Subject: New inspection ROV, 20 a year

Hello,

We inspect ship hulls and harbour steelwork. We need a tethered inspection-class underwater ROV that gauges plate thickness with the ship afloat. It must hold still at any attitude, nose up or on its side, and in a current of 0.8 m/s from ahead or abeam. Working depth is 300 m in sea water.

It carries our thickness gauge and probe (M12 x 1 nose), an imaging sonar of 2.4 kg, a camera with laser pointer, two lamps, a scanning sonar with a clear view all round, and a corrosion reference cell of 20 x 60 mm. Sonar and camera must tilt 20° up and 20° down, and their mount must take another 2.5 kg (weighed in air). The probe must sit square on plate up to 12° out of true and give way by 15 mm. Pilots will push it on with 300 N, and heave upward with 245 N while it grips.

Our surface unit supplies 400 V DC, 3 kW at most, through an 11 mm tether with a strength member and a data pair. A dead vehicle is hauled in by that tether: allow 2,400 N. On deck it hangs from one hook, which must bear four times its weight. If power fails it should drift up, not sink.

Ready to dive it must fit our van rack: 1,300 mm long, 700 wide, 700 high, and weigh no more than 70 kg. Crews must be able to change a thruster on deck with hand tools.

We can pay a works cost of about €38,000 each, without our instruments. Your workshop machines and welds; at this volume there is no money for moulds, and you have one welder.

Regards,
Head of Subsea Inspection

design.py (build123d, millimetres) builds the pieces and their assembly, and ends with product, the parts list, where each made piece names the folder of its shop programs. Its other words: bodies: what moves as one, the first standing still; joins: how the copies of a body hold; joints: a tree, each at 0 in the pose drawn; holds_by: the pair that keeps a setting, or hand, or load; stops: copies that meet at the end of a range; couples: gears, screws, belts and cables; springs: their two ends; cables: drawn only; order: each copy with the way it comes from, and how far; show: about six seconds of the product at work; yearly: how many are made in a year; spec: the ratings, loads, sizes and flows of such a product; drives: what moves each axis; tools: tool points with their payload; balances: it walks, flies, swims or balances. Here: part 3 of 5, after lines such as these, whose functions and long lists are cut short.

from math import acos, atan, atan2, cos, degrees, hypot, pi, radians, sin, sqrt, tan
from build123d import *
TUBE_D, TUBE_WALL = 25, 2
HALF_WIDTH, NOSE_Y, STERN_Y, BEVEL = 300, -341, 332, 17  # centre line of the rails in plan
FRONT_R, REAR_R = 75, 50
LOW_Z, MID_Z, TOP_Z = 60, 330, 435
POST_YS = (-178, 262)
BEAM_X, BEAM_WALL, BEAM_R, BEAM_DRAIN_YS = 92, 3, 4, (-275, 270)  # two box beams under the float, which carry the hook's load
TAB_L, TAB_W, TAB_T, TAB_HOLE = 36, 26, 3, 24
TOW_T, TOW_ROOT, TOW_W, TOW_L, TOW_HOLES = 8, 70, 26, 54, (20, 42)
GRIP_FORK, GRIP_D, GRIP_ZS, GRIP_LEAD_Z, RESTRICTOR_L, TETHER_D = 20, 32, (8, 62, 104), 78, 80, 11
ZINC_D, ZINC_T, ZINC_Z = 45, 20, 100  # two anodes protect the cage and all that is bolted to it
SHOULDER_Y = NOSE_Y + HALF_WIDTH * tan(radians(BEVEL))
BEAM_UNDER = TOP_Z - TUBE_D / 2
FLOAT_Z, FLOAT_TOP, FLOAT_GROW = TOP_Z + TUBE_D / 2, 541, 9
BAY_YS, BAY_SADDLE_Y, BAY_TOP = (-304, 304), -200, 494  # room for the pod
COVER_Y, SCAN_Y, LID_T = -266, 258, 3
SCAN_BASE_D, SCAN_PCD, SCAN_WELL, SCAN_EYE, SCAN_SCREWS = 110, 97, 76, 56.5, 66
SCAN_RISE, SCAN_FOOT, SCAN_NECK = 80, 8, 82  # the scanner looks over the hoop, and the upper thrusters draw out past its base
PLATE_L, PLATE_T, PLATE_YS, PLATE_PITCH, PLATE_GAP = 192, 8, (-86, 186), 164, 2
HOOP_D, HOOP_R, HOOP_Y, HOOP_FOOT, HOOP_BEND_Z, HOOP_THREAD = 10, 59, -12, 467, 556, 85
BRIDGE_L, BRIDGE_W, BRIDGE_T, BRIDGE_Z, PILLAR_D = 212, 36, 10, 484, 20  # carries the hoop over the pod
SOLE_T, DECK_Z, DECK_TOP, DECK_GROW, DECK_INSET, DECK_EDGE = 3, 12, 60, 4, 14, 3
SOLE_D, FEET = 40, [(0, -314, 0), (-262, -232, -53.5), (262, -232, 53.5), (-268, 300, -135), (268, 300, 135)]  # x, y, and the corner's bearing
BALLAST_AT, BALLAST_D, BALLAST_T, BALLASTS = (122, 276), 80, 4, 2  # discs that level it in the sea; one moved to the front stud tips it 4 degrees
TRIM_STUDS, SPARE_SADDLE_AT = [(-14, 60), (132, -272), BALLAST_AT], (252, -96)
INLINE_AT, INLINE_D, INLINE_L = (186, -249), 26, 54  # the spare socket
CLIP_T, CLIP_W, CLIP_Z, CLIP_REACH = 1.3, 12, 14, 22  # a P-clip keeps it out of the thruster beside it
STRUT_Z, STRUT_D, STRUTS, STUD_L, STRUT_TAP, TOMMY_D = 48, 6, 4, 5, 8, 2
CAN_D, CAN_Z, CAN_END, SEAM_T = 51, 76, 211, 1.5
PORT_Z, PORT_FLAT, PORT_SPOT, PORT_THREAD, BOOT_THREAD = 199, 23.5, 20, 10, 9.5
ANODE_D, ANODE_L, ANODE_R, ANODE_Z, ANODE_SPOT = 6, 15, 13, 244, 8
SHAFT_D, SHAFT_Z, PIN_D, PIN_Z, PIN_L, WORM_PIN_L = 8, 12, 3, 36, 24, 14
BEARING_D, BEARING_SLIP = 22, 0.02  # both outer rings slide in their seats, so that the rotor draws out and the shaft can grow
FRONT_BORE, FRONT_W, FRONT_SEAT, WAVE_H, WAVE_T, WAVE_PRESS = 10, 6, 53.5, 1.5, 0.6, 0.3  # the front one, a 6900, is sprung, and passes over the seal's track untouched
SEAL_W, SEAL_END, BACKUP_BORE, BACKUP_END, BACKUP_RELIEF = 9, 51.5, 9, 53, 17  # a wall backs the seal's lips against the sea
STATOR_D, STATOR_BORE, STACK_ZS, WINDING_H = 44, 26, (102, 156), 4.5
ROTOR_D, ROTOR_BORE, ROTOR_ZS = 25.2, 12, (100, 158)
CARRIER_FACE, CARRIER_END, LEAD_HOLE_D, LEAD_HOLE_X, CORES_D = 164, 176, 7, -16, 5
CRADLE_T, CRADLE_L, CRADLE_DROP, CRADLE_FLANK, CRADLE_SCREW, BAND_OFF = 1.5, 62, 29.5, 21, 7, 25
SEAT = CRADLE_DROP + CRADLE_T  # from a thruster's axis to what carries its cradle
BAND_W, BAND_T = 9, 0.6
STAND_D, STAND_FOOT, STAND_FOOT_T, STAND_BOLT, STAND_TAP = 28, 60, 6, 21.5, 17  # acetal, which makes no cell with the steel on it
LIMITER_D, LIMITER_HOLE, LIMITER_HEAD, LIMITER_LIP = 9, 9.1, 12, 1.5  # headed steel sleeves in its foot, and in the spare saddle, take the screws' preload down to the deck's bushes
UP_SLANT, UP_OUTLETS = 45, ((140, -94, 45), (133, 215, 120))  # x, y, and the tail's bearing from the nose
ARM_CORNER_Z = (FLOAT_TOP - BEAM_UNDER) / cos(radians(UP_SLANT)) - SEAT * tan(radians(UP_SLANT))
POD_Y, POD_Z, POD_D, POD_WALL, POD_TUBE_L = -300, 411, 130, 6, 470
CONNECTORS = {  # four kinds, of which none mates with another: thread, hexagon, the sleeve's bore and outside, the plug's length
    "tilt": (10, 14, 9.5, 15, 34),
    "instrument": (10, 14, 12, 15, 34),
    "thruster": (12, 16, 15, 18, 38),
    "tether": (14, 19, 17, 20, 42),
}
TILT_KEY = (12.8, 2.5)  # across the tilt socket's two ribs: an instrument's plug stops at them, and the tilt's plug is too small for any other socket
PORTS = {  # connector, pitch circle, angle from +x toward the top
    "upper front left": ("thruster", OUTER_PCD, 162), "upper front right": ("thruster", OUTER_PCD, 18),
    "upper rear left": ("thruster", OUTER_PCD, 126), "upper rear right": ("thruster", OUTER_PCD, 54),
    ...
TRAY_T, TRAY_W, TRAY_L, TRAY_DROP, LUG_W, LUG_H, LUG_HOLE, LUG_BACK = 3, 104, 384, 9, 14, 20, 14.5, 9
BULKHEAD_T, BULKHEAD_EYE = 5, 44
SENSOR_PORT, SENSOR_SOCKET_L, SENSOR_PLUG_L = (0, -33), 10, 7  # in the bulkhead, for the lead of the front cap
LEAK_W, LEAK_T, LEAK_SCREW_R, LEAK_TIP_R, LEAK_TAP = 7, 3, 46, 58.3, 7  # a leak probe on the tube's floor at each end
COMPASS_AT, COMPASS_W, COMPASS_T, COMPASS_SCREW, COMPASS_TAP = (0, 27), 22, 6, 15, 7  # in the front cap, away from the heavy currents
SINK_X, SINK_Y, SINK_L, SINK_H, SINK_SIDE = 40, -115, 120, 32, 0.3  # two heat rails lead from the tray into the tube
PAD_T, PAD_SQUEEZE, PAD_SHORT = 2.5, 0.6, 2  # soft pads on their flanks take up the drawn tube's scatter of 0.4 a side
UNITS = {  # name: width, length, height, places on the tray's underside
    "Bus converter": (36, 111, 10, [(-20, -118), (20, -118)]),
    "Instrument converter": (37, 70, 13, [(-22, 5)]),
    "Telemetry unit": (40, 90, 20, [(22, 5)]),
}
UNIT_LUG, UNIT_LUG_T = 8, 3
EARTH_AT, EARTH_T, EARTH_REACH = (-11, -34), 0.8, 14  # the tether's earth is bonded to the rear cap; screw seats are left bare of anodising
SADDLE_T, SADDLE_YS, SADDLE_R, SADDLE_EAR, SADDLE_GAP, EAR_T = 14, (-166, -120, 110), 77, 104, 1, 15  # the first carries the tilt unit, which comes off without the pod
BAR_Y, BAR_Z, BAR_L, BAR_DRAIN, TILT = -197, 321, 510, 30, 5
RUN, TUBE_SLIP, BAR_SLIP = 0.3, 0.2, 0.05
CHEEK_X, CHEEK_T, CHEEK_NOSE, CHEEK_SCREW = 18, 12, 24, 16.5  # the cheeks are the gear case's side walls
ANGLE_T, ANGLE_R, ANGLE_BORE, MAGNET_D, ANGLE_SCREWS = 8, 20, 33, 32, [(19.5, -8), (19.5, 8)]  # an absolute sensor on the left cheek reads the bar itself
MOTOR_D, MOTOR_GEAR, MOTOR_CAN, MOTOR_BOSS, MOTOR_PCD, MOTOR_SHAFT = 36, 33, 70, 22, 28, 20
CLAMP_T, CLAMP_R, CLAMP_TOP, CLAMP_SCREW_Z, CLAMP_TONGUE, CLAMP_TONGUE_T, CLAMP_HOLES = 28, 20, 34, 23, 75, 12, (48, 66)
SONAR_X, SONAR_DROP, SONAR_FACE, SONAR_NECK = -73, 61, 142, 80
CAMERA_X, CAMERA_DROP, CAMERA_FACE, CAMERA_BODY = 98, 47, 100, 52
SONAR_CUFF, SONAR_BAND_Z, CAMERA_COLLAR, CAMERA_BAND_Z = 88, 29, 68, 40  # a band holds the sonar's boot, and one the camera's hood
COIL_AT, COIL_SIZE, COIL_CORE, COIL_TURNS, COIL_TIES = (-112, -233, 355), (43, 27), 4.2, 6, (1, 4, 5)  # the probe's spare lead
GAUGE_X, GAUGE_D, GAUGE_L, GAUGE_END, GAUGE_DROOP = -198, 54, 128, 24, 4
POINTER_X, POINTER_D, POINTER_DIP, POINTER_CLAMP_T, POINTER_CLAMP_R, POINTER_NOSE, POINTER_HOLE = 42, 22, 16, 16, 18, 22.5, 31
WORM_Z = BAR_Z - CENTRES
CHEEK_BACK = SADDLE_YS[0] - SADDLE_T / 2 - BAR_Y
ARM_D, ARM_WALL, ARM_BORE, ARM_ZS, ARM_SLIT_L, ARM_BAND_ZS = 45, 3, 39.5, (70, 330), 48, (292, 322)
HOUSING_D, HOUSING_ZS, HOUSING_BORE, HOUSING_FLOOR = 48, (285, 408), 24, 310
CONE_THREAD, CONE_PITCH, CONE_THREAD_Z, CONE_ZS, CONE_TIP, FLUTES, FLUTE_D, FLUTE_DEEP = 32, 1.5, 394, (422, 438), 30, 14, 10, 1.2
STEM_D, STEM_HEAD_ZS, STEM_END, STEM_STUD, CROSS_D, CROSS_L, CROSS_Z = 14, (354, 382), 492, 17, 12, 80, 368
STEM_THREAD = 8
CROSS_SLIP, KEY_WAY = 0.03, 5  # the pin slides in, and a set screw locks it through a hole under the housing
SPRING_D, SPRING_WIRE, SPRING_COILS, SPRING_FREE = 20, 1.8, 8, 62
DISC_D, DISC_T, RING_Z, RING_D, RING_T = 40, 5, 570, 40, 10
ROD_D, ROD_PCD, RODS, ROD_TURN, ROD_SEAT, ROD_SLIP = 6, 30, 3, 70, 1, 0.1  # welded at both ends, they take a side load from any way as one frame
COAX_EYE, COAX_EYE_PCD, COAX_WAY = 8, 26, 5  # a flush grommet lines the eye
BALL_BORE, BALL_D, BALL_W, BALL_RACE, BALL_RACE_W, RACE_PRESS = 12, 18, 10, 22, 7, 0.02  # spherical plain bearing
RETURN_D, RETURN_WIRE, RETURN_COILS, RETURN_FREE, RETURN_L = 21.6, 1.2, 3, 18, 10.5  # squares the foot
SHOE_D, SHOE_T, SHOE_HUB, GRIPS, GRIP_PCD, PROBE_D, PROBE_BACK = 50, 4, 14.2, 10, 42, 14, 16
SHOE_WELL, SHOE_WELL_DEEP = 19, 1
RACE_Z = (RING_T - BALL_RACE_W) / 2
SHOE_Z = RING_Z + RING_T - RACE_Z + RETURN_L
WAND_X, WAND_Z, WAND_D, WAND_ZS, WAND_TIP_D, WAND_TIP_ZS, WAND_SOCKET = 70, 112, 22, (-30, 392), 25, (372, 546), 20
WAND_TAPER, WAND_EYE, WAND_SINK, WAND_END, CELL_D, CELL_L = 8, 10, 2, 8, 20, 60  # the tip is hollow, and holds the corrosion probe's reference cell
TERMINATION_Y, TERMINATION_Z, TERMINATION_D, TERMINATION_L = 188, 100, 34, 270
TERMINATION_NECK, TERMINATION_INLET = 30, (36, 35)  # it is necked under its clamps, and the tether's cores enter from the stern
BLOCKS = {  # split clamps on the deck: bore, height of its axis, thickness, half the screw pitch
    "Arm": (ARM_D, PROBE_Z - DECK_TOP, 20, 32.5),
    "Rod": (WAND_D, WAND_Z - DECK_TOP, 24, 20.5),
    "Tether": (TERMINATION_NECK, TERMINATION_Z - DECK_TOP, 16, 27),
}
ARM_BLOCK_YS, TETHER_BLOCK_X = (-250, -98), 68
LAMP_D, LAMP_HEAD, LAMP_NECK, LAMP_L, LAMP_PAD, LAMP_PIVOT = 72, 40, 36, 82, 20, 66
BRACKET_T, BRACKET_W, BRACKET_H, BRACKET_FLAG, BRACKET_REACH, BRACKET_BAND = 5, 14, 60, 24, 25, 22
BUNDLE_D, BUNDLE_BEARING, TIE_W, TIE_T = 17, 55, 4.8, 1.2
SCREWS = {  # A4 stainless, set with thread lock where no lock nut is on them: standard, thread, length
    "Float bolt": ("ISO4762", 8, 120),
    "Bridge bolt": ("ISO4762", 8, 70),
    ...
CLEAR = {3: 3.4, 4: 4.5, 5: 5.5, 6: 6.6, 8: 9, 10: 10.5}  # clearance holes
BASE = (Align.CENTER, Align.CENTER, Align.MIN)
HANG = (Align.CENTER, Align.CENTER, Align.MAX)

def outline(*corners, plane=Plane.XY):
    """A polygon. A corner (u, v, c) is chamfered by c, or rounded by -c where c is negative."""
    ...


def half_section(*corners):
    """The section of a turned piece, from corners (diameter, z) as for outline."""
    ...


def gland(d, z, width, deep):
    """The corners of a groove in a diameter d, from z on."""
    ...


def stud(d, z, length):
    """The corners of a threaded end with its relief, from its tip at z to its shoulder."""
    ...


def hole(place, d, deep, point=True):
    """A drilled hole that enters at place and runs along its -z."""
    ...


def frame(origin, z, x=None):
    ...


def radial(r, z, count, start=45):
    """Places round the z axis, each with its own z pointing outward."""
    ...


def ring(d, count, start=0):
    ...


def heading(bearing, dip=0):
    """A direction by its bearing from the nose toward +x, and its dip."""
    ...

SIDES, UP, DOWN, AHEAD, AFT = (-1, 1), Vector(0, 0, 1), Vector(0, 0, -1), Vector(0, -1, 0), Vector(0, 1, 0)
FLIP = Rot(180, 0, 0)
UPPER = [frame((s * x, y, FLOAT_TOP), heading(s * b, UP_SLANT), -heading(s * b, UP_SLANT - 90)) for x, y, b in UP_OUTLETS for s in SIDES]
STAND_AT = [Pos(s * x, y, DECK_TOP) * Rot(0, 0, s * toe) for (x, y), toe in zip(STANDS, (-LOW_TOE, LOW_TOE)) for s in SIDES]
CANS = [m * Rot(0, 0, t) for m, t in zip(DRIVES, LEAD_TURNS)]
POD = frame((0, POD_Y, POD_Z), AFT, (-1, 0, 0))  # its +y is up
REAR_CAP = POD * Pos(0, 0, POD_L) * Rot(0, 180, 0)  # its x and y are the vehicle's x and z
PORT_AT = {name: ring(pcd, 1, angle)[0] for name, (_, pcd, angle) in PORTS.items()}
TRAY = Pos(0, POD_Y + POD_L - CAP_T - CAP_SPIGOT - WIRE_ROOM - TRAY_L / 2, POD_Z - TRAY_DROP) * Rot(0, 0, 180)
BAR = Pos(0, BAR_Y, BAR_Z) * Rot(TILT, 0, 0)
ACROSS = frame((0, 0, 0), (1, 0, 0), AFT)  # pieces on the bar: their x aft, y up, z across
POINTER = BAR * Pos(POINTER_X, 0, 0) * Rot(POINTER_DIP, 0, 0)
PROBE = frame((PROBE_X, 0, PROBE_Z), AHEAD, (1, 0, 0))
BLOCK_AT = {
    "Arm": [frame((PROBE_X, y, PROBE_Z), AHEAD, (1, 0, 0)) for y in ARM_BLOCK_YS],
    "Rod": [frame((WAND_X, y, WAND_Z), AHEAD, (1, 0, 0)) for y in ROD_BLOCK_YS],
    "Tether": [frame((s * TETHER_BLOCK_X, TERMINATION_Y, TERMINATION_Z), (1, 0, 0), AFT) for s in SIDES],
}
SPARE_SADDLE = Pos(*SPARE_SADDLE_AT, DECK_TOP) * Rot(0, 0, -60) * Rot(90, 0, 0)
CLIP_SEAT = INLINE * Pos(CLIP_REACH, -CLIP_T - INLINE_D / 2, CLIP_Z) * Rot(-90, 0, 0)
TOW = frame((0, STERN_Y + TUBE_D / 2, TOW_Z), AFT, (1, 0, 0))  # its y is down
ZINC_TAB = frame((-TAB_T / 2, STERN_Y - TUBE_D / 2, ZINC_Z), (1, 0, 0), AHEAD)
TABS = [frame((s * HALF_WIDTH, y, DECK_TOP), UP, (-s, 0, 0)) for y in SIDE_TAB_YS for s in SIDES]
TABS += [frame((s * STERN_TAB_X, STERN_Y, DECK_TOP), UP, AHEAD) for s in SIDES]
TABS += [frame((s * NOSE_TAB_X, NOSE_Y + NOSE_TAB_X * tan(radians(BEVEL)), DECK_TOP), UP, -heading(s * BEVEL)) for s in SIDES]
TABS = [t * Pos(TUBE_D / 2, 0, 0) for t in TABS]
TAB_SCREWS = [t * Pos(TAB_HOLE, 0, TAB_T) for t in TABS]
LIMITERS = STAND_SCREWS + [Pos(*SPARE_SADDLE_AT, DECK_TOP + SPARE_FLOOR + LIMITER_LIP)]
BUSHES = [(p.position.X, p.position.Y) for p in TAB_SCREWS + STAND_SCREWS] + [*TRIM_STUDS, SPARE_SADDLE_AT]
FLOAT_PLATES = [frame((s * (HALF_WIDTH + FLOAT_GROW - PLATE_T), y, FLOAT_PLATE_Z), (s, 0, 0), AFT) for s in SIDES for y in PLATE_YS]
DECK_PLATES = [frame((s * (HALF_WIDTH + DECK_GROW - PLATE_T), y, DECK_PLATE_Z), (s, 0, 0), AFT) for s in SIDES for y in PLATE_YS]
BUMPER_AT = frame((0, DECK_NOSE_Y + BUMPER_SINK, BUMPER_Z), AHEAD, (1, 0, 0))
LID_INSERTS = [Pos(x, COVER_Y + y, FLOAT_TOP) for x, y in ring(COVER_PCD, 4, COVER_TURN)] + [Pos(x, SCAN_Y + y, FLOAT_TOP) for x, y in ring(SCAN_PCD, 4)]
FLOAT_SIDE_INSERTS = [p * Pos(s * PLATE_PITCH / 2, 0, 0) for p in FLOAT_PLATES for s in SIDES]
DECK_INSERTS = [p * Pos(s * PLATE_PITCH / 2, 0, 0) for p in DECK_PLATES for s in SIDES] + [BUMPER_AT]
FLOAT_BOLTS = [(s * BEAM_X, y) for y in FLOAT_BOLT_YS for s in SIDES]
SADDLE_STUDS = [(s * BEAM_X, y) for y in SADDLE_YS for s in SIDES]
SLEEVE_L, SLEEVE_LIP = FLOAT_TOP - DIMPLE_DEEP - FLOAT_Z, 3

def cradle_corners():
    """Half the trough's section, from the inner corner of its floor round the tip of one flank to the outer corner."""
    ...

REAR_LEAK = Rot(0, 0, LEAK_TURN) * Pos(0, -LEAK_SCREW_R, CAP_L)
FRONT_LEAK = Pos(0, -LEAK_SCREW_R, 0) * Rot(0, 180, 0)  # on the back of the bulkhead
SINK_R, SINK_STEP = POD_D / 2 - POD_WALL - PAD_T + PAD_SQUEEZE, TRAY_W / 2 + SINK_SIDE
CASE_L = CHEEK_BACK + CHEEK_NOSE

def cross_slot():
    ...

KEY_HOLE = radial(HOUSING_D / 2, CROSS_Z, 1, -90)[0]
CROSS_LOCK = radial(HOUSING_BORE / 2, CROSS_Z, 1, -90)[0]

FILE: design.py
def make_plunger_housing():
    (a, b), spigot, root = HOUSING_ZS, ARM_BORE - 0.08, CONE_THREAD - 1.6 * CONE_PITCH
    shoulder = CONE_THREAD_Z
    with BuildPart() as part:
        outside = [(spigot, a, 1), (spigot, ARM_ZS[1]), (HOUSING_D, ARM_ZS[1], 0.5), (HOUSING_D, shoulder, 0.5), (root, shoulder), (root, shoulder + 3), (CONE_THREAD, shoulder + 3), (CONE_THREAD, b, 1.1)]
        revolve(half_section((6, a), *outside, (HOUSING_BORE, b, 0.5), (HOUSING_BORE, HOUSING_FLOOR), (6, HOUSING_FLOOR)), Axis.Z)
        extrude(cross_slot(), HOUSING_D, both=True, mode=Mode.SUBTRACT)  # its ends stop the cross pin
        add(hole(KEY_HOLE, KEY_WAY, HOUSING_D / 2), mode=Mode.SUBTRACT)
    return part.part


def cone_blank():
    (a, b), start, floor = CONE_ZS, CONE_THREAD_Z, HOUSING_ZS[1] + 4.5
    inside = [(STEM_D + 0.1, b, 0.5), (STEM_D + 0.1, floor, 0.5), (CONE_THREAD + 0.2, floor), (CONE_THREAD + 0.2, floor - 4), (CONE_THREAD, floor - 4)]
    return half_section((CONE_THREAD, start), (HOUSING_D, start, 0.5), (HOUSING_D, a), (CONE_TIP, b), *inside)


FLUTE_SLOPE = degrees(atan2((HOUSING_D - CONE_TIP) / 2, CONE_ZS[1] - CONE_ZS[0]))
FLUTE_AT = Pos(HOUSING_D / 2, 0, CONE_ZS[0]) * Rot(0, -FLUTE_SLOPE, 0) * Pos(FLUTE_D / 2 - FLUTE_DEEP / 2, 0, 0)


def make_nose_cone():
    with BuildPart() as part:
        revolve(cone_blank(), Axis.Z)
        with Locations(*[Rot(0, 0, k * 360 / FLUTES) * FLUTE_AT for k in range(FLUTES)]):
            Cylinder(FLUTE_D / 2, HOUSING_D, mode=Mode.SUBTRACT)  # grip
    return part.part


def make_stem():
    (a, b), head = STEM_HEAD_ZS, HOUSING_BORE - 0.15
    with BuildPart() as part:
        tip = [(d, 2 * STEM_END - z, *c) for d, z, *c in stud(STEM_THREAD, STEM_END - STEM_STUD, STEM_STUD)][::-1]
        revolve(half_section((0, a), (head, a, 0.8), (head, b, 0.8), (STEM_D, b), (STEM_D, STEM_END, 0.3), *tip), Axis.Z)
        add([hole(radial(head, CROSS_Z, 1, 0)[0], CROSS_D + CROSS_SLIP, 2 * head), hole(CROSS_LOCK, 4, head / 2)], mode=Mode.SUBTRACT)
    return part.part


def coil(d, wire, fitted):
    with BuildPart() as part:
        with BuildSketch():
            Circle(d / 2)
            Circle(d / 2 - wire, mode=Mode.SUBTRACT)
        extrude(amount=fitted)
    return part.part


def make_plunger_spring():
    return coil(SPRING_D, SPRING_WIRE, STEM_HEAD_ZS[0] - HOUSING_FLOOR)


ROD_AT = ring(ROD_PCD, RODS, ROD_TURN)
COAX_EYE_AT = ring(COAX_EYE_PCD, 1, ROD_TURN - 180 / RODS)[0]
ROD_L = RING_Z + ROD_SEAT - STEM_END


def make_probe_disc():
    with BuildPart() as part:
        with BuildSketch():
            Circle(DISC_D / 2)
            Circle((STEM_THREAD + TUBE_SLIP) / 2, mode=Mode.SUBTRACT)
            with Locations(*ROD_AT):
                Circle((ROD_D + ROD_SLIP) / 2, mode=Mode.SUBTRACT)
            with Locations(COAX_EYE_AT):
                Circle(COAX_EYE / 2, mode=Mode.SUBTRACT)
        extrude(amount=DISC_T)
    return part.part


def make_probe_rod():
    """Full size at both ends, where it bends most: one passes through the disc, and the other stands in the ring."""
    with BuildPart() as part:
        Cylinder(ROD_D / 2, ROD_L, align=BASE)
    return part.part


def gimbal_ring_section(stock=0):
    seat = BALL_RACE - RACE_PRESS - 2 * stock
    return half_section((BALL_RACE - 1.6, 0), (RING_D - 0.5, 0, 0.5), (RING_D - 0.5, RING_T, 0.5), (seat, RING_T, 0.4 + stock), (seat, RACE_Z), (BALL_RACE - 1.6, RACE_Z))


def make_gimbal_ring():
    with BuildPart() as part:
        revolve(gimbal_ring_section(), Axis.Z)
        add([hole(Pos(x, y, 0) * FLIP, ROD_D + ROD_SLIP, ROD_SEAT, False) for x, y in ROD_AT], mode=Mode.SUBTRACT)
    return part.part


def make_return_spring():
    return coil(RETURN_D, RETURN_WIRE, RETURN_L)


def make_probe_foot():
    back, seat = RING_Z + RING_T - SHOE_Z, RETURN_D - 2 * RETURN_WIRE - 0.4
    with BuildPart() as part:
        well = [(SHOE_WELL, SHOE_T, 0.5), (SHOE_WELL, SHOE_T - SHOE_WELL_DEEP), (BALL_BORE, SHOE_T - SHOE_WELL_DEEP)]
        revolve(half_section((BALL_BORE, back), (SHOE_HUB, back, 0.3), (SHOE_HUB, -1.5), (seat, -1.5, 0.4), (seat, 0), (SHOE_D - 0.5, 0, 0.5), (SHOE_D - 0.5, SHOE_T, 0.5), *well), Axis.Z)  # M12 x 1
        add([hole(Pos(x, y, SHOE_T), 3, SHOE_T) for x, y in ring(GRIP_PCD, GRIPS)], mode=Mode.SUBTRACT)  # M3
    return part.part


def make_rod_tube():
    with BuildPart() as part:
        with BuildSketch(Plane.XY.offset(WAND_ZS[0])):
            Circle(WAND_D / 2)
            Circle(WAND_D / 2 - TUBE_WALL, mode=Mode.SUBTRACT)
        extrude(amount=WAND_ZS[1] - WAND_ZS[0])
    return part.part


def make_rod_tip():
    (a, b), socket, d = WAND_TIP_ZS, WAND_D + TUBE_SLIP, WAND_TIP_D - 0.2
    inside = [(WAND_EYE, b, WAND_SINK), (WAND_EYE, b - WAND_END), (CELL_D, b - WAND_END), (CELL_D, a + WAND_SOCKET), (socket, a + WAND_SOCKET), (socket, a)]
    with BuildPart() as part:
        revolve(half_section((socket + 1, a), (d, a + WAND_TAPER), (d, b, 1), *inside), Axis.Z)
    return part.part


# ======== Bought parts
def turned(*corners):
    with BuildPart() as part:
        revolve(half_section(*corners), Axis.Z)
    return part.part


def socketed(corners, key, top, deep):
    with BuildPart() as part:
        revolve(half_section(*corners), Axis.Z)
        with BuildSketch(Plane.XY.offset(top)):
            RegularPolygon(key / 2, 6, major_radius=False)
        extrude(amount=-deep, mode=Mode.SUBTRACT)
    return part.part


def make_cap_screw(d, length):
    head, key = {3: (5.5, 2.5), 4: (7, 3), 5: (8.5, 4), 6: (10, 5), 8: (13, 6)}[d]
    return socketed([(0, -length), (d, -length, 0.1 * d), (d, 0), (head, 0), (head, d, 0.09 * d), (0, d)], key, d, 0.55 * d)


def make_button_screw(d, length):
    head, high, key = {3: (5.7, 1.65, 2), 4: (7.6, 2.2, 2.5), 5: (9.5, 2.75, 3), 6: (10.5, 3.3, 4)}[d]
    return socketed([(0, -length), (d, -length, 0.1 * d), (d, 0), (head, 0), (head, 0.15 * high), (0.9 * head, 0.4 * high), (0.45 * head, high), (0, high)], key, high, 0.6 * high)


def make_set_screw(d, length):
    return socketed([(0, -length), (d, -length, 0.11 * d), (d, 0), (0, 0)], d / 2, 0, 0.4 * length)


def make_stud(d, length):
    return turned((0, -length), (d, -length, 0.1 * d), (d, 0), (0, 0))


def make_screw(name):
    standard, d, length = SCREWS[name]
    return {"ISO4762": make_cap_screw, "ISO7380": make_button_screw, "ISO4026": make_set_screw, "ROD": make_stud}[standard](d, length)


def make_nut(d, lock=False):
    flats, high, whole = {5: (8, 4.7, 6.2), 6: (10, 5.2, 7), 8: (13, 6.8, 9.2), 10: (16, 8.4, 11.4)}[d]
    with BuildPart() as part:
        with BuildSketch():
            RegularPolygon(flats / 2, 6, major_radius=False)
        extrude(amount=high)
        revolve(half_section((0, 0), (flats, 0), (1.16 * flats, 0.12 * high), (1.16 * flats, 0.88 * high), (flats, high), (0, high)), Axis.Z, mode=Mode.INTERSECT)
        if lock:
            revolve(half_section((0, high), (0.94 * flats, high), (0.8 * flats, whole), (0, whole)), Axis.Z)
        Cylinder(d / 2, 3 * whole, mode=Mode.SUBTRACT)
    return part.part


def plain_ring(bore, d, length):
    return turned((bore, 0), (d, 0), (d, length), (bore, length))


def make_limiter():
    end = -LIMITER_LIP - STAND_FOOT_T
    return turned((CLEAR[6], end), (LIMITER_D, end), (LIMITER_D, -LIMITER_LIP), (LIMITER_HEAD, -LIMITER_LIP), (LIMITER_HEAD, 0), (CLEAR[6], 0))


def make_earth_lug():
    with BuildPart() as part:
        with BuildSketch():
            Circle(4)
            Rectangle(4, EARTH_REACH, align=(Align.CENTER, Align.MAX))
            Circle(2.15, mode=Mode.SUBTRACT)
        extrude(amount=EARTH_T)
        with BuildSketch(Plane.XZ.offset(EARTH_REACH)), Locations((0, 2.1)):
            Circle(2.1)
        extrude(amount=-7)
    return part.part


def make_dowel(d, length):
    return turned((0, 0), (d, 0, 0.1 * d), (d, length, 0.1 * d), (0, length))


def make_spring_pin(d, length):
    bore, tip, taper = 0.6 * d, 0.8 * d, 0.19 * d
    with BuildPart() as part:
        revolve(half_section((bore, 0), (tip, 0), (d, taper), (d, length - taper), (tip, length), (bore, length)), Axis.Z)
        with Locations((0, -d / 2, 0)):
            Box(0.12 * d, d, length, align=BASE, mode=Mode.SUBTRACT)
    return part.part


def make_tube_plug():
    sleeve = TUBE_D - 2 * TUBE_WALL - 2.4
    ribs = [c for k in (4, 3, 2, 1) for c in gland(sleeve, -2.8 * k, 0.9, -1.24)]  # they fold as it is knocked in
    return turned((0, 0), (sleeve - 3.2, 0), (sleeve - 3.2, -13), (sleeve, -13), *ribs, (sleeve, 0), (TUBE_D, 0), (TUBE_D, 4, -1.6), (0, 4))


def make_o_ring(bore, cord):
    with BuildPart() as part:
        Torus((bore + cord) / 2, cord / 2)
    return part.part


def make_shaft_seal():
    """Two lips with oil between them; both open toward +z and the water."""
    case, half = BEARING_D - 7, SEAL_W / 2
    lips = [(d, z + rise) for z in (half, 0) for d, rise in ((case, half), (case, 1.6), (SHAFT_D + 2.4, 1.6), (SHAFT_D + 1.4, 3.6), (SHAFT_D, 3.6), (SHAFT_D + 0.6, 0))]
    return turned((BEARING_D, 0, 0.5), (BEARING_D, SEAL_W), *lips)


def make_wave_washer():
    wave, turns = (WAVE_H + WAVE_PRESS - WAVE_T) / 2, [radians(10 * k) for k in range(36)]
    rims = [Edge.make_spline([(d / 2 * cos(a), d / 2 * sin(a), wave + wave * cos(3 * a)) for a in turns], periodic=True) for d in (17, 21.6)]
    with BuildPart() as part:
        extrude(Face.make_surface_from_curves(*rims), amount=WAVE_T, dir=(0, 0, 1))
    return part.part


def make_stator():
    with BuildPart() as part:
        revolve(half_section((STATOR_BORE, STACK_ZS[0]), (STATOR_D, STACK_ZS[0], 0.3), (STATOR_D, STACK_ZS[1], 0.3), (STATOR_BORE, STACK_ZS[1])), Axis.Z)
        with PolarLocations(STATOR_BORE / 2, 9):
            Box(3, 1.5, 4 * STACK_ZS[1], mode=Mode.SUBTRACT)  # slot mouths
    return part.part


def make_winding():
    """The end turns of one end of the stack."""
    with BuildPart() as part:
        revolve(half_section((STATOR_BORE + 4, 0), (STATOR_D - 4, 0), (STATOR_D - 4, WINDING_H, 1.4), (STATOR_BORE + 4, WINDING_H, 1.4)), Axis.Z)
        with PolarLocations(STATOR_D / 2 - 4, 9), Locations((0, 0, WINDING_H)):
            Box(10, 0.8, WINDING_H * 1.5, mode=Mode.SUBTRACT)
    return part.part

def make_rotor():
    with BuildPart() as part:
        revolve(half_section((ROTOR_BORE, ROTOR_ZS[0]), (ROTOR_D, ROTOR_ZS[0]), (ROTOR_D, ROTOR_ZS[1]), (ROTOR_BORE, ROTOR_ZS[1])), Axis.Z)
        with PolarLocations(ROTOR_D / 2, 8):
            Box(5, 0.6, 4 * ROTOR_ZS[1], mode=Mode.SUBTRACT)  # between the magnets
    return part.part


BOOT_L, SOCKET_L, LEAD_D = 52, 20, 6


def make_lead_boot():
    return turned((CORES_D, -BOOT_THREAD), (PORT_THREAD, -BOOT_THREAD), (PORT_THREAD, 0), (17, 0), (17, 3), (19, 4), (19, 18, -20), (11, BOOT_L, -2), (LEAD_D + 0.4, BOOT_L), (LEAD_D + 0.4, 4), (CORES_D, 4))


def make_anode():
    return turned((0, -STUD_L + 1), (3, -STUD_L + 1), (3, 0), (ANODE_D, 0), (ANODE_D, ANODE_L, -1), (0, ANODE_L))


def hex_fitting(flats, high, *corners):
    with BuildPart() as part:
        revolve(half_section(*corners), Axis.Z)
        with BuildSketch():
            RegularPolygon(flats / 2, 6, major_radius=False)
        extrude(amount=high)
    return part.part


def make_socket(kind):
    thread_d, flats, body, *_ = CONNECTORS[kind]
    return hex_fitting(flats, 6, (0, -10), (thread_d, -10, 0.6), (thread_d, 0), (body, 0), (body, SOCKET_L, 0.6), (0, SOCKET_L))


def make_plug(kind):
    *_, body, sleeve, length = CONNECTORS[kind]
    return turned((body, -10), (sleeve, -10, 0.6), (sleeve, 10, 1), (body - 1, 12), (9, length, -1), (0, length), (0, 0), (body, 0))


def make_tilt_socket():
    with BuildPart() as part:
        add(make_socket("tilt"))
        Box(*TILT_KEY, SOCKET_L - 0.6, align=BASE)
    return part.part


def make_tilt_plug():
    with BuildPart() as part:
        add(make_plug("tilt"))
        Box(*TILT_KEY, SOCKET_L, align=HANG, mode=Mode.SUBTRACT)
    return part.part


def make_leak_probe():
    """A potted foot with two bare pins, which point to -y."""
    reach, bare = LEAK_TIP_R - LEAK_SCREW_R, 3
    with BuildPart() as part:
        with BuildSketch():
            Circle(LEAK_W / 2)
            Rectangle(LEAK_W, reach - bare, align=(Align.CENTER, Align.MAX))
            Circle(CLEAR[3] / 2, mode=Mode.SUBTRACT)
        extrude(amount=LEAK_T)
        with BuildSketch(Plane.XZ.offset(reach)), Locations(*[(s * 1.5, LEAK_T - 1) for s in SIDES]):
            Circle(0.5)
        extrude(amount=-bare)
    return part.part


def make_sensor_socket():
    return hex_fitting(13, 3, (0, -BULKHEAD_T), (PORT_THREAD, -BULKHEAD_T, 0.6), (PORT_THREAD, 0), (8, 0), (8, SENSOR_SOCKET_L, 0.4), (0, SENSOR_SOCKET_L))


def make_sensor_plug():
    return turned((8, -6), (12, -6, 0.5), (12, SENSOR_PLUG_L, -2), (0, SENSOR_PLUG_L), (0, 0), (8, 0))


def make_compass():
    with BuildPart() as part:
        Box(COMPASS_W, COMPASS_W, COMPASS_T, align=BASE)
        chamfer(part.edges().group_by(Axis.Z)[-1], 1)
        Box(2 * COMPASS_SCREW + 7, 8, UNIT_LUG_T, align=BASE)
        with GridLocations(2 * COMPASS_SCREW, 0, 2, 1):
            Cylinder(CLEAR[3] / 2, 3 * UNIT_LUG_T, mode=Mode.SUBTRACT)
    return part.part


def make_heat_pad():
    """At its free thickness, which the tube squeezes by a quarter."""
    with BuildPart() as part:
        with BuildSketch(Plane.XZ), Locations((0, TRAY_DROP)):
            Circle(SINK_R + PAD_T)
            Circle(SINK_R, mode=Mode.SUBTRACT)
            Rectangle(POD_D, SINK_H - PAD_SHORT, align=(Align.MIN, Align.CENTER), mode=Mode.INTERSECT)
        extrude(amount=(SINK_L - PAD_SHORT) / 2, both=True)
    return part.part


def make_angle_sensor():
    r = ANGLE_R
    with BuildPart() as part:
        with BuildSketch():
            add(outline((-r, -r, -16), (CHEEK_BACK - 0.5, -r, -4), (CHEEK_BACK - 0.5, r, -4), (-r, r, -16)))
            Circle(ANGLE_BORE / 2, mode=Mode.SUBTRACT)
            with Locations(*ANGLE_SCREWS):
                Circle(CLEAR[3] / 2, mode=Mode.SUBTRACT)
        extrude(amount=-ANGLE_T)
    return part.part


def make_reference_cell():
    """Its porous nose stands in the eye of the rod's tip."""
    end, body, nose = WAND_TIP_ZS[1] - WAND_END, CELL_D - 0.2, WAND_EYE - 0.4
    return turned((0, end - CELL_L), (body, end - CELL_L, 2), (body, end, 0.5), (nose, end), (nose, end + WAND_END / 2, -2), (0, end + WAND_END / 2))


def make_tether_grip():
    """The tether's strength member is potted in its cone; the cores leave by the boss underneath."""
    start, neck, end = GRIP_ZS
    with BuildPart() as part:
        revolve(half_section((0, neck - 4), (GRIP_D, neck - 4, 3), (GRIP_D, end, 1), (0, end)), Axis.Z)
        with Locations((0, 0, start)):
            Box(GRIP_FORK, TOW_W - 2, neck - start, align=BASE)
        Box(TOW_T, GRIP_D, TOW_L + 2, align=BASE, mode=Mode.SUBTRACT)
        with Locations(*radial(0, GRIP_LEAD_Z, 1, 90)):
            Cylinder(7, GRIP_D / 2 + 8, align=BASE)
        add([hole(radial(GRIP_FORK, z, 1, 0)[0], CLEAR[8], 2 * GRIP_FORK) for z in TOW_HOLES], mode=Mode.SUBTRACT)
    return part.part


def make_bend_restrictor():
    return turned((0, 0), (GRIP_D - 2, 0), (GRIP_D - 2, 12, -20), (TETHER_D + 5, RESTRICTOR_L, -1.5), (0, RESTRICTOR_L))


def make_cage_anode():
    return turned((CLEAR[6], 0), (ZINC_D, 0), (ZINC_D - 3, ZINC_T, -4), (CLEAR[6], ZINC_T))


def make_socket_clip():
    """A nylon P-clip, drawn shut; its legs lie on the deck."""
    r, low = INLINE_D / 2, -INLINE_D / 2 - CLIP_T
    with BuildPart() as part:
        with BuildSketch():
            Circle(r + CLIP_T)
            add(outline((0, low), (CLIP_REACH + 6, low), (CLIP_REACH + 6, low + 2 * CLIP_T), (0, low + 2 * CLIP_T)))
            Circle(r, mode=Mode.SUBTRACT)
        extrude(amount=CLIP_W / 2, both=True)
        add(hole(Pos(CLIP_REACH, low, 0) * Rot(90, 0, 0), CLEAR[5], 2 * CLIP_T), mode=Mode.SUBTRACT)
    return part.part


def make_vent_plug():
    return hex_fitting(14, 7, (0, -10), (PORT_THREAD, -10, 0.6), (PORT_THREAD, 0), (0, 0))


def make_depth_sensor():
    return hex_fitting(17, 8, (0, -7), (PORT_THREAD, -7, 0.6), (PORT_THREAD, 0), (15, 0), (15, 24, 1), (0, 24))


def make_unit(name):
    wide, length, high, _ = UNITS[name]
    with BuildPart() as part:
        Box(wide, length, high, align=BASE)
        chamfer(part.edges().group_by(Axis.Z)[-1], 1)
        Box(12, length + 2 * UNIT_LUG, UNIT_LUG_T, align=BASE)
        with GridLocations(0, length + UNIT_LUG, 1, 2):
            Cylinder(CLEAR[3] / 2, 3 * UNIT_LUG_T, mode=Mode.SUBTRACT)
    return part.part


def make_gearbox():
    with BuildPart() as part:
        revolve(half_section((0, -MOTOR_GEAR), (MOTOR_D, -MOTOR_GEAR, 0.4), (MOTOR_D, 0, 0.4), (MOTOR_BOSS, 0), (MOTOR_BOSS, 2.5), (SHAFT_D + 0.2, 2.5), (SHAFT_D + 0.2, -7), (0, -7)), Axis.Z)
        with PolarLocations(MOTOR_PCD / 2, 4, 45):
            Cylinder(1.5, 14, mode=Mode.SUBTRACT)
    return part.part


def make_tilt_motor():
    end = -MOTOR_GEAR - MOTOR_CAN
    return turned((0, end), (MOTOR_D - 0.2, end, -1), (MOTOR_D - 0.2, -MOTOR_GEAR), (0, -MOTOR_GEAR))


def make_motor_shaft():
    with BuildPart() as part:
        revolve(half_section((0, -7), (SHAFT_D, -7), (SHAFT_D, MOTOR_SHAFT, 0.4), (0, MOTOR_SHAFT)), Axis.Z)
        with Locations((SHAFT_D - 1, 0, MOTOR_SHAFT - 15)):
            Box(SHAFT_D, SHAFT_D, 15, align=BASE, mode=Mode.SUBTRACT)  # the flat
    return part.part


def pad_holes(drop):
    """Tapped holes in an instrument's pad; its z runs ahead from the bar, and y up."""
    return [Pos(0, drop - CLAMP_R, -z) * Rot(-90, 0, 0) for z in CLAMP_HOLES]


def instrument(corners, drop, tail):
    """A round body with a pad for the clamp's tongue and a connector at its tail."""
    with BuildPart() as part:
        revolve(half_section(*corners), Axis.Z)
        revolve(half_section((0, tail - 22), (11, tail - 22, 1), (18, tail - 10), (18, tail + 1), (0, tail + 1)), Axis.Z)
        with Locations((0, 0, -sum(CLAMP_HOLES) / 2)):
            Box(20, drop - CLAMP_R, 34, align=(Align.CENTER, Align.MIN, Align.CENTER))
        add([hole(p, 5, 10, False) for p in pad_holes(drop)], mode=Mode.SUBTRACT)
    return part.part


SONAR_TAIL, CAMERA_TAIL = -84, -76


def make_imaging_sonar():
    face, d = SONAR_FACE, SONAR_NECK
    with BuildPart() as part:
        add(instrument([(0, SONAR_TAIL), (d, SONAR_TAIL, -4), (d, 30), (0, 30)], SONAR_DROP, SONAR_TAIL))
        with BuildSketch(Plane.XZ):  # the boot over the transducer head
            with BuildLine():
                Spline((SONAR_CUFF / 2, 35), (58, 49), (65, face - 66), (60, face - 38), (48, face - 12), (38, face))
                Polyline((38, face), (35, face), (35, face - 1.5), (0, face - 1.5), (0, 23), (SONAR_CUFF / 2, 23), (SONAR_CUFF / 2, 35))
            make_face()
        revolve(axis=Axis.Z)
        add([hole(Pos(x, y, face), 3, 4, False) for x, y in ring(64, 4, 20)], mode=Mode.SUBTRACT)
    return part.part


LENS_D, LENS_BACK = 40, 14


def make_camera():
    face, d = CAMERA_FACE, CAMERA_BODY
    hood = [(d, face - 74), (CAMERA_COLLAR, face - 66), (CAMERA_COLLAR, face - 46), (76, face - 44), *gland(76, face - 30, 1.5, 0.6), (76, face - 6, 1), (73, face - 6), (73, face, 1), (64, face), (58, face - LENS_BACK + 4), (LENS_D + 6, face - LENS_BACK + 4), (LENS_D + 6, face - LENS_BACK)]
    return instrument([(0, CAMERA_TAIL), (d, CAMERA_TAIL, -3), *hood, (0, face - LENS_BACK)], CAMERA_DROP, CAMERA_TAIL)


def make_camera_port():
    with BuildPart() as part:
        with BuildSketch(Plane.XZ):
            with BuildLine():
                RadiusArc((LENS_D / 2, 0), (0, 10), -25)
                Polyline((0, 10), (0, 0), (LENS_D / 2, 0))
            make_face()
        revolve(axis=Axis.Z)
    return part.part


GAUGE_RISE = CLAMP_TONGUE_T - CLAMP_R + GAUGE_D / 2 + 1
GAUGE_HOLES = [Pos(x - sum(CLAMP_HOLES) / 2, -GAUGE_D / 2 - 1, 0) * Rot(90, 0, 0) for x in CLAMP_HOLES]


def make_gauge():
    with BuildPart() as part:
        Cylinder(GAUGE_D / 2 - 2, GAUGE_L - 2 * GAUGE_END)
        Box(32, GAUGE_D / 2 + 1, CLAMP_T, align=(Align.CENTER, Align.MAX, Align.CENTER))
        add([hole(p, 5, 10, False) for p in GAUGE_HOLES], mode=Mode.SUBTRACT)
    return part.part


GAUGE_GLANDS = [Pos(s * 10, 0, GAUGE_END + 8) for s in SIDES]


def make_gauge_cap():
    return turned((0, 0), (GAUGE_D, 0, 1), (GAUGE_D, GAUGE_END, -3), (0, GAUGE_END))


def make_gauge_end():
    with BuildPart() as part:
        add(make_gauge_cap())
        with Locations(*GAUGE_GLANDS):
            Cylinder(6, 8, align=HANG)
    return part.part


POINTER_ZS = (-22, 66)


def make_pointer():
    a, b = POINTER_ZS
    with BuildPart() as part:
        revolve(half_section((0, a), (POINTER_D, a, 2), (POINTER_D, b, 0.8), (POINTER_D - 5, b), (POINTER_D - 5, b - 2), (0, b - 2)), Axis.Z)
        with Locations((0, 0, POINTER_HOLE)):
            Box(10, POINTER_D / 2 + 1, 14, align=(Align.CENTER, Align.MIN, Align.CENTER))
        add(hole(Pos(0, POINTER_D / 2 + 1, POINTER_HOLE) * Rot(-90, 0, 0), 4, 8, False), mode=Mode.SUBTRACT)
    return part.part


LAMP_WELL, LAMP_FACE = 10, 50


def make_lamp():
    """Its face is at z = 0; a pad on each side is tapped M6."""
    head = [(LAMP_NECK, -LAMP_HEAD - 14), (LAMP_D - 8, -LAMP_HEAD), (LAMP_D - 2, -LAMP_HEAD, 1.5), *gland(LAMP_D - 2, -34, 1.5, 0.8), *gland(LAMP_D - 2, -18, 1.5, 0.8), (LAMP_D, -15), (LAMP_D, 0, -3), (LAMP_D - 10, 0), (LAMP_FACE + 1, -LAMP_WELL + 2), (LAMP_FACE + 1, -LAMP_WELL)]
    with BuildPart() as part:
        revolve(half_section((0, -LAMP_L - 12), (12, -LAMP_L - 12, 1), (16, -LAMP_L), (LAMP_NECK, -LAMP_L, -3), *head, (0, -LAMP_WELL)), Axis.Z)
        with Locations(Pos(0, 0, -LAMP_PIVOT) * Rot(0, 90, 0)):
            Cylinder(9, 2 * LAMP_PAD)
        add([hole(p, 6, 12, False) for p in radial(LAMP_PAD, -LAMP_PIVOT, 2, 0)], mode=Mode.SUBTRACT)
    return part.part


def make_lamp_reflector():
    with BuildPart() as part:
        Cylinder(LAMP_FACE / 2, 2, align=BASE)
        with Locations(*ring(36, 10), *ring(16, 5, 18)), Locations((0, 0, 0.6)):
            Cone(1.2, 2.6, 1.4, align=BASE, mode=Mode.SUBTRACT)  # a cup round each LED
        with Locations(*[(x, y, 2) for x, y in ring(26, 3, 54)]):
            add(socketed([(0, 0), (4.5, 0), (4.5, 1.2, -0.8), (0, 1.2)], 1.5, 1.2, 0.8))  # the heads of its screws
    return part.part


SCAN_D, SCAN_H = 56, 53


def make_scanning_sonar():
    with BuildPart() as part:
        revolve(half_section((0, -36), (16, -36, 1), (16, -20), (SCAN_D, -20, 1), (SCAN_D, -7), (SCAN_WELL - 1, -7), (SCAN_WELL - 1, 0), (SCAN_D, 0), *gland(SCAN_D, 24, 3, 1.5), (SCAN_D, SCAN_H, -11), (0, SCAN_H)), Axis.Z)
        with PolarLocations(SCAN_SCREWS / 2, 2, 90):
            Cylinder(2, 8, align=HANG, mode=Mode.SUBTRACT)
    return part.part


def make_termination():
    end, d, (inlet, reach), wide = TERMINATION_L / 2, TERMINATION_D, TERMINATION_INLET, BLOCKS["Tether"][2] + 1
    necks = [c for s in SIDES for c in gland(d, s * TETHER_BLOCK_X - wide / 2, wide, (d - TERMINATION_NECK) / 2)]
    with BuildPart() as part:
        revolve(half_section((0, -end), (d - 6, -end, 2), (d - 6, 14 - end), (d, 16 - end), *necks, (d, end - 16), (d - 6, end - 14), (d - 6, end, 2), (0, end)), Axis.Z)
        with Locations(*radial(0, inlet, 1, 0)):
            Cone(11, 6, reach, align=BASE)
    return part.part


def make_inline_socket():
    return turned((0, 0), (INLINE_D, 0, 1.5), *gland(INLINE_D, 5, 1, 0.6), (INLINE_D, 26, -6), (12, INLINE_L, -1), (0, INLINE_L))


def make_dummy_plug():
    return turned((0, -6), (INLINE_D - 3, -6, -2), (INLINE_D - 3, 0), (0, 0))


PROBE_FRONT = SHOE_Z + SHOE_T - RING_Z


def make_probe():
    """z = 0 at the shoulder behind the bearing; the nose is threaded M12 x 1."""
    grip = [c for z in (-11, -8, -5) for c in gland(PROBE_D, z, 1, 0.4)]
    return turned((0, -PROBE_BACK), (PROBE_D, -PROBE_BACK, 3), *grip, (PROBE_D, 0), (BALL_BORE, 0), (BALL_BORE, PROBE_FRONT), (0, PROBE_FRONT))


def make_ball():
    with BuildPart() as part:
        Sphere(BALL_D / 2)
        Cylinder(BALL_D, BALL_W, mode=Mode.INTERSECT)
        Cylinder(BALL_BORE / 2, BALL_D, mode=Mode.SUBTRACT)
    return part.part


def make_ball_race():
    with BuildPart() as part:
        Cylinder(BALL_RACE / 2, BALL_RACE_W)
        Sphere(BALL_D / 2 + 0.03, mode=Mode.SUBTRACT)
    return part.part


def taut(r, *corners):
    """What a band encloses: a circle about the origin, and corners on its +x side, from +y to -y."""
    ends = [atan2(y, x) + s * acos(r / hypot(x, y)) for (x, y), s in ((corners[0], 1), (corners[-1], -1))]
    first, last = ((r * cos(a), r * sin(a)) for a in ends)
    with BuildSketch(mode=Mode.PRIVATE) as sketch:
        with BuildLine():
            Polyline(first, *corners, last)
            ThreePointArc(last, (-r, 0), first)
        make_face()
    return sketch.sketch


def band(inside, housing, worm):
    """A worm-drive band clamp: its strap, or its worm. housing is the worm's place, with x outward from the strap."""
    with BuildSketch(mode=Mode.PRIVATE) as outside:
        add(inside)
        offset(amount=BAND_T, kind=Kind.INTERSECTION)
    with BuildPart() as part:
        if worm:
            with Locations(housing * Pos(4.6, 0, 0) * Rot(90, 0, 0)):
                Cylinder(4.4, 13)
            with BuildSketch(housing * Pos(4.6, -6.5, 0) * Rot(90, 0, 0)):
                RegularPolygon(3.5, 6, major_radius=False)
            extrude(amount=5)
        else:
            extrude(outside.sketch, BAND_W / 2, both=True)
        extrude(outside.sketch if worm else inside, BAND_W, both=True, mode=Mode.SUBTRACT)
    return part.part


FLANK_TIP, FLANK_HEEL = (Vector(*c[:2]) for c in cradle_corners()[2:])
BANDS = {  # clamping range, and the place of the worm
    "Thruster band": ("50-70", Pos((FLANK_TIP * 5 + FLANK_HEEL * 3) / 8) * Rot(0, 0, 45) * Rot(180, 0, 0)),
    "Post band": ("20-32", Rot(0, 0, -105) * Pos(TUBE_D / 2, 0)),
    "Arm band": ("32-50", Rot(0, 0, 90) * Pos(ARM_D / 2, 0)),
    "Sonar band": ("80-100", Rot(0, 0, 90) * Pos(SONAR_CUFF / 2, 0)),
    "Camera band": ("60-80", Rot(0, 0, 90) * Pos(CAMERA_COLLAR / 2, 0)),
}


def make_thruster_band(worm=False):
    corners = [(v.X, s * v.Y) for v, s in ((FLANK_TIP, 1), (FLANK_HEEL, 1), (FLANK_HEEL, -1), (FLANK_TIP, -1))]
    return band(taut(CAN_D / 2, *corners), BANDS["Thruster band"][1], worm)


def make_post_band(worm=False):
    x, y = TUBE_D / 2 + BRACKET_T, BRACKET_W / 2
    return band(taut(TUBE_D / 2, (x, y), (x, -y)), BANDS["Post band"][1], worm)


def make_round_band(name, d, worm=False):
    with BuildSketch(mode=Mode.PRIVATE) as inside:
        Circle(d / 2)
    return band(inside.sketch, BANDS[name][1], worm)


def make_tie(reach=0, bundle=0, tube=TUBE_D):
    """A cable tie round a tube, and round a bundle that lies reach away along x."""
    with BuildSketch(mode=Mode.PRIVATE) as inside:
        if reach:
            lean = acos((tube - bundle) / 2 / reach)
            a, b = (tube / 2 * cos(lean), tube / 2 * sin(lean)), (reach + bundle / 2 * cos(lean), bundle / 2 * sin(lean))
            with BuildLine():
                ThreePointArc(a, (-tube / 2, 0), (a[0], -a[1]))
                Line((a[0], -a[1]), (b[0], -b[1]))
                ThreePointArc((b[0], -b[1]), (reach + bundle / 2, 0), b)
                Line(b, a)
            make_face()
        else:
            Circle(tube / 2)
    with BuildPart() as part:
        with BuildSketch():
            add(inside.sketch)
            offset(amount=TIE_T)
        extrude(amount=TIE_W / 2, both=True)
        with Locations(((reach + bundle / 2 if reach else tube / 2) + 3, 0, 0)):
            Box(5.6, 7, 7.5)
        extrude(inside.sketch, TIE_W, both=True, mode=Mode.SUBTRACT)
    return part.part


# ======== The place of every copy
def each(places, *moves):
    return [p * m for p in places for m in moves]


def up(z):
    return Pos(0, 0, z)


ORIGIN = [Pos(0, 0, 0)]
POST_MID, SIDE_MID = (LOW_Z + TOP_Z) / 2, sum(POST_YS) / 2
SCANNER = Pos(0, SCAN_Y, FLOAT_TOP + SCAN_RISE)
HOOP_LEGS = [Pos(s * HOOP_R, HOOP_Y, 0) for s in SIDES]
BRIDGE_ENDS = [Pos(s * BEAM_X, HOOP_Y, 0) for s in SIDES]
POD_CAPS = [POD, REAR_CAP]
SOCKETS = {name: REAR_CAP * Pos(*at) * FLIP for name, at in PORT_AT.items()}
SOCKETS_OF = {kind: [SOCKETS[name] for name, port in PORTS.items() if port[0] == kind] for kind in CONNECTORS}
BULKHEAD = frame((0, TRAY.position.Y - TRAY_L / 2, POD_Z), AHEAD, (1, 0, 0))
SADDLES = [frame((0, y, POD_Z), AHEAD, (1, 0, 0)) for y in SADDLE_YS]
WHEEL = frame((0, BAR_Y, BAR_Z), (1, 0, 0), DOWN)
CASE = frame((0, BAR_Y + CHEEK_BACK, WORM_Z), AHEAD, (1, 0, 0))
YOKE = CASE * up(CASE_L)
CLAMPS = [BAR * Pos(x, 0, 0) * Rot(-droop, 0, 0) * ACROSS for x, droop in ((SONAR_X, 0), (CAMERA_X, 0), (GAUGE_X, GAUGE_DROOP))]
SONAR = BAR * frame((SONAR_X, 0, -SONAR_DROP), AHEAD, (1, 0, 0))
CAMERA = BAR * frame((CAMERA_X, 0, -CAMERA_DROP), AHEAD, (1, 0, 0))
GAUGE = CLAMPS[2] * Pos(sum(CLAMP_HOLES) / 2, GAUGE_RISE, 0)
LASER = POINTER * frame((0, 0, -POINTER_CLAMP_R - POINTER_D / 2 - 1), AHEAD, (1, 0, 0))
SWIVEL_AT = PROBE * up(RING_Z + RING_T / 2)
ANGLE_AT = Pos(-CHEEK_X - CHEEK_T, BAR_Y, BAR_Z) * ACROSS
ZINC_AT = ZINC_TAB * Pos(TAB_HOLE, 0, 0)
TRIM_SEATS = [Pos(*at, DECK_TOP + (at == BALLAST_AT) * BALLASTS * BALLAST_T) for at in TRIM_STUDS]
SENSOR_AT = BULKHEAD * Pos(*SENSOR_PORT, BULKHEAD_T)
LEAK_PROBES = [REAR_CAP * REAR_LEAK, BULKHEAD * FRONT_LEAK]
BOOTS = each(CANS, *radial(PORT_FLAT, PORT_Z, 1, 0))
CRADLE_SCREWS = [Pos(CRADLE_DROP, 0, s * CRADLE_SCREW) * Rot(0, -90, 0) for s in SIDES]
BUNDLE_REACH = TUBE_D / 2 + BUNDLE_D / 2 + 1
COAX_D, COAX_REACH, HOUSING_REACH = 4, TUBE_D / 2 + 2.5, HOUSING_D / 2 + 2.5
ARMS = [frame((m * Pos(SEAT, 0, ARM_CORNER_Z)).position, UP, heading(s * b)) for m, (b, s) in zip(UPPER, [(b, s) for *_, b in UP_OUTLETS for s in SIDES])]
CORNER = Vector(FRONT_R - HALF_WIDTH, SHOULDER_Y + FRONT_R * tan(radians(90 - BEVEL) / 2), LOW_Z)  # centre of the low rail's front left bend
COAX_STOPS = [(CORNER + heading(-(90 + BEVEL) / 2) * FRONT_R, -(90 + BEVEL) / 2)] + [((x, NOSE_Y - x * tan(radians(BEVEL)), LOW_Z), -BEVEL) for x in (-190, -80)]
COIL_RING = [Vector(COIL_AT) + Vector(COIL_SIZE[0] * x, 0, COIL_SIZE[1] * z) for x, z in ring(2, 8)]

AT = {
    "Front rail": [up(LOW_Z), up(TOP_Z)],
    "Rear rail": [up(LOW_Z), up(TOP_Z)],
    "Post": [frame((s * HALF_WIDTH, y, POST_MID), AFT, UP) for y in POST_YS for s in SIDES],
    "Stern post": [frame((0, STERN_Y, POST_MID), (1, 0, 0), UP)],
    "Tow eye": [TOW * frame((-TOW_T / 2, 0, 0), (1, 0, 0), UP)],
    "Tether grip": [TOW],
    "Bend restrictor": [TOW * up(GRIP_ZS[2])],
    "Tow bolt": [TOW * radial(GRIP_FORK / 2, z, 1, 0)[0] for z in TOW_HOLES],
    "Tow nut": [TOW * radial(GRIP_FORK / 2, z, 1, 180)[0] for z in TOW_HOLES],
    "Anode tab": [ZINC_TAB],
    "Cage anode": [ZINC_AT * up(TAB_T), ZINC_AT * FLIP],
    "Anode bolt": [ZINC_AT * up(TAB_T + ZINC_T)],
    "Anode nut": [ZINC_AT * FLIP * up(ZINC_T)],
    "Side rail": [frame((s * HALF_WIDTH, SIDE_MID, MID_Z), DOWN, AFT) for s in SIDES],
    "Beam": [Pos(s * BEAM_X, 0, TOP_Z) * Rot(0, 90 - s * 90, 0) for s in SIDES],
    "Beam sleeve": [Pos(x, y, BEAM_UNDER) for x, y in FLOAT_BOLTS] + each(BRIDGE_ENDS, up(BEAM_UNDER)),
    "Beam boss": [Pos(x, y, BEAM_UNDER) for x, y in SADDLE_STUDS],
    "Deck tab": TABS,
    "Front thruster arm": ARMS[:2],
    "Thruster arm": ARMS[2:],
    "Float": ORIGIN,
    "Float sleeve": [Pos(x, y, FLOAT_Z) for x, y in FLOAT_BOLTS],
    "Float washer": [Pos(x, y, FLOAT_Z + SLEEVE_L + SLEEVE_LIP) for x, y in FLOAT_BOLTS],
    "Float bolt": [Pos(x, y, FLOAT_Z + SLEEVE_L + SLEEVE_LIP + 1.6) for x, y in FLOAT_BOLTS],
    "Float nut": [Pos(x, y, BEAM_UNDER) * FLIP for x, y in FLOAT_BOLTS],
    "Insert": LID_INSERTS + FLOAT_SIDE_INSERTS + DECK_INSERTS + [CLIP_SEAT],
    "Float plate": FLOAT_PLATES,
    "Deck plate": DECK_PLATES,
    "Plate screw": each(FLOAT_SIDE_INSERTS + DECK_INSERTS, up(PLATE_T)),
    "Top cover": [Pos(0, COVER_Y, FLOAT_TOP)],
    "Scanner base": [Pos(0, SCAN_Y, FLOAT_TOP)],
    "Lid screw": each(LID_INSERTS[:4], up(LID_T)),
    "Base screw": each(LID_INSERTS[4:], up(SCAN_FOOT)),
    "Scanning sonar": [SCANNER],
    "Scanner screw": [SCANNER * Pos(x, y, LID_T) for x, y in ring(SCAN_SCREWS, 2, 90)],
    "Lifting hoop": [Pos(0, HOOP_Y, HOOP_FOOT)],
    "Hoop sleeve": each(HOOP_LEGS, up(BAY_TOP)),
    "Hoop washer": each(HOOP_LEGS, up(FLOAT_TOP)),
    "Hoop nut": each(HOOP_LEGS, up(FLOAT_TOP + 2)),
    "Hoop lock nut": each(HOOP_LEGS, up(BRIDGE_Z) * FLIP),
    "Lift bridge": [Pos(0, HOOP_Y, BRIDGE_Z)],
    "Bridge pillar": each(BRIDGE_ENDS, up(FLOAT_Z)),
    "Bridge bolt": each(BRIDGE_ENDS, up(BEAM_UNDER) * FLIP),
    "Deck": ORIGIN,
    "Deck bush": [Pos(x, y, DECK_Z) for x, y in BUSHES],
    "Sole": [Pos(x, y, 0) for x, y, _ in FEET],
    "Bumper": [BUMPER_AT],
    "Deck screw": TAB_SCREWS + LIMITERS,
    "Trim stud": [Pos(*at, DECK_TOP + 16) for at in TRIM_STUDS],
    "Trim weight": [Pos(*BALLAST_AT, DECK_TOP + k * BALLAST_T) for k in range(BALLASTS)],
    "Trim washer": TRIM_SEATS,
    "Trim nut": each(TRIM_SEATS, up(1.6)),
    "Spare saddle": [SPARE_SADDLE],
    "Thruster stand": STAND_AT,
    "Screw sleeve": LIMITERS,

    **{f"{n} {half}": places for n, places in BLOCK_AT.items() for half in ("block", "cap")},
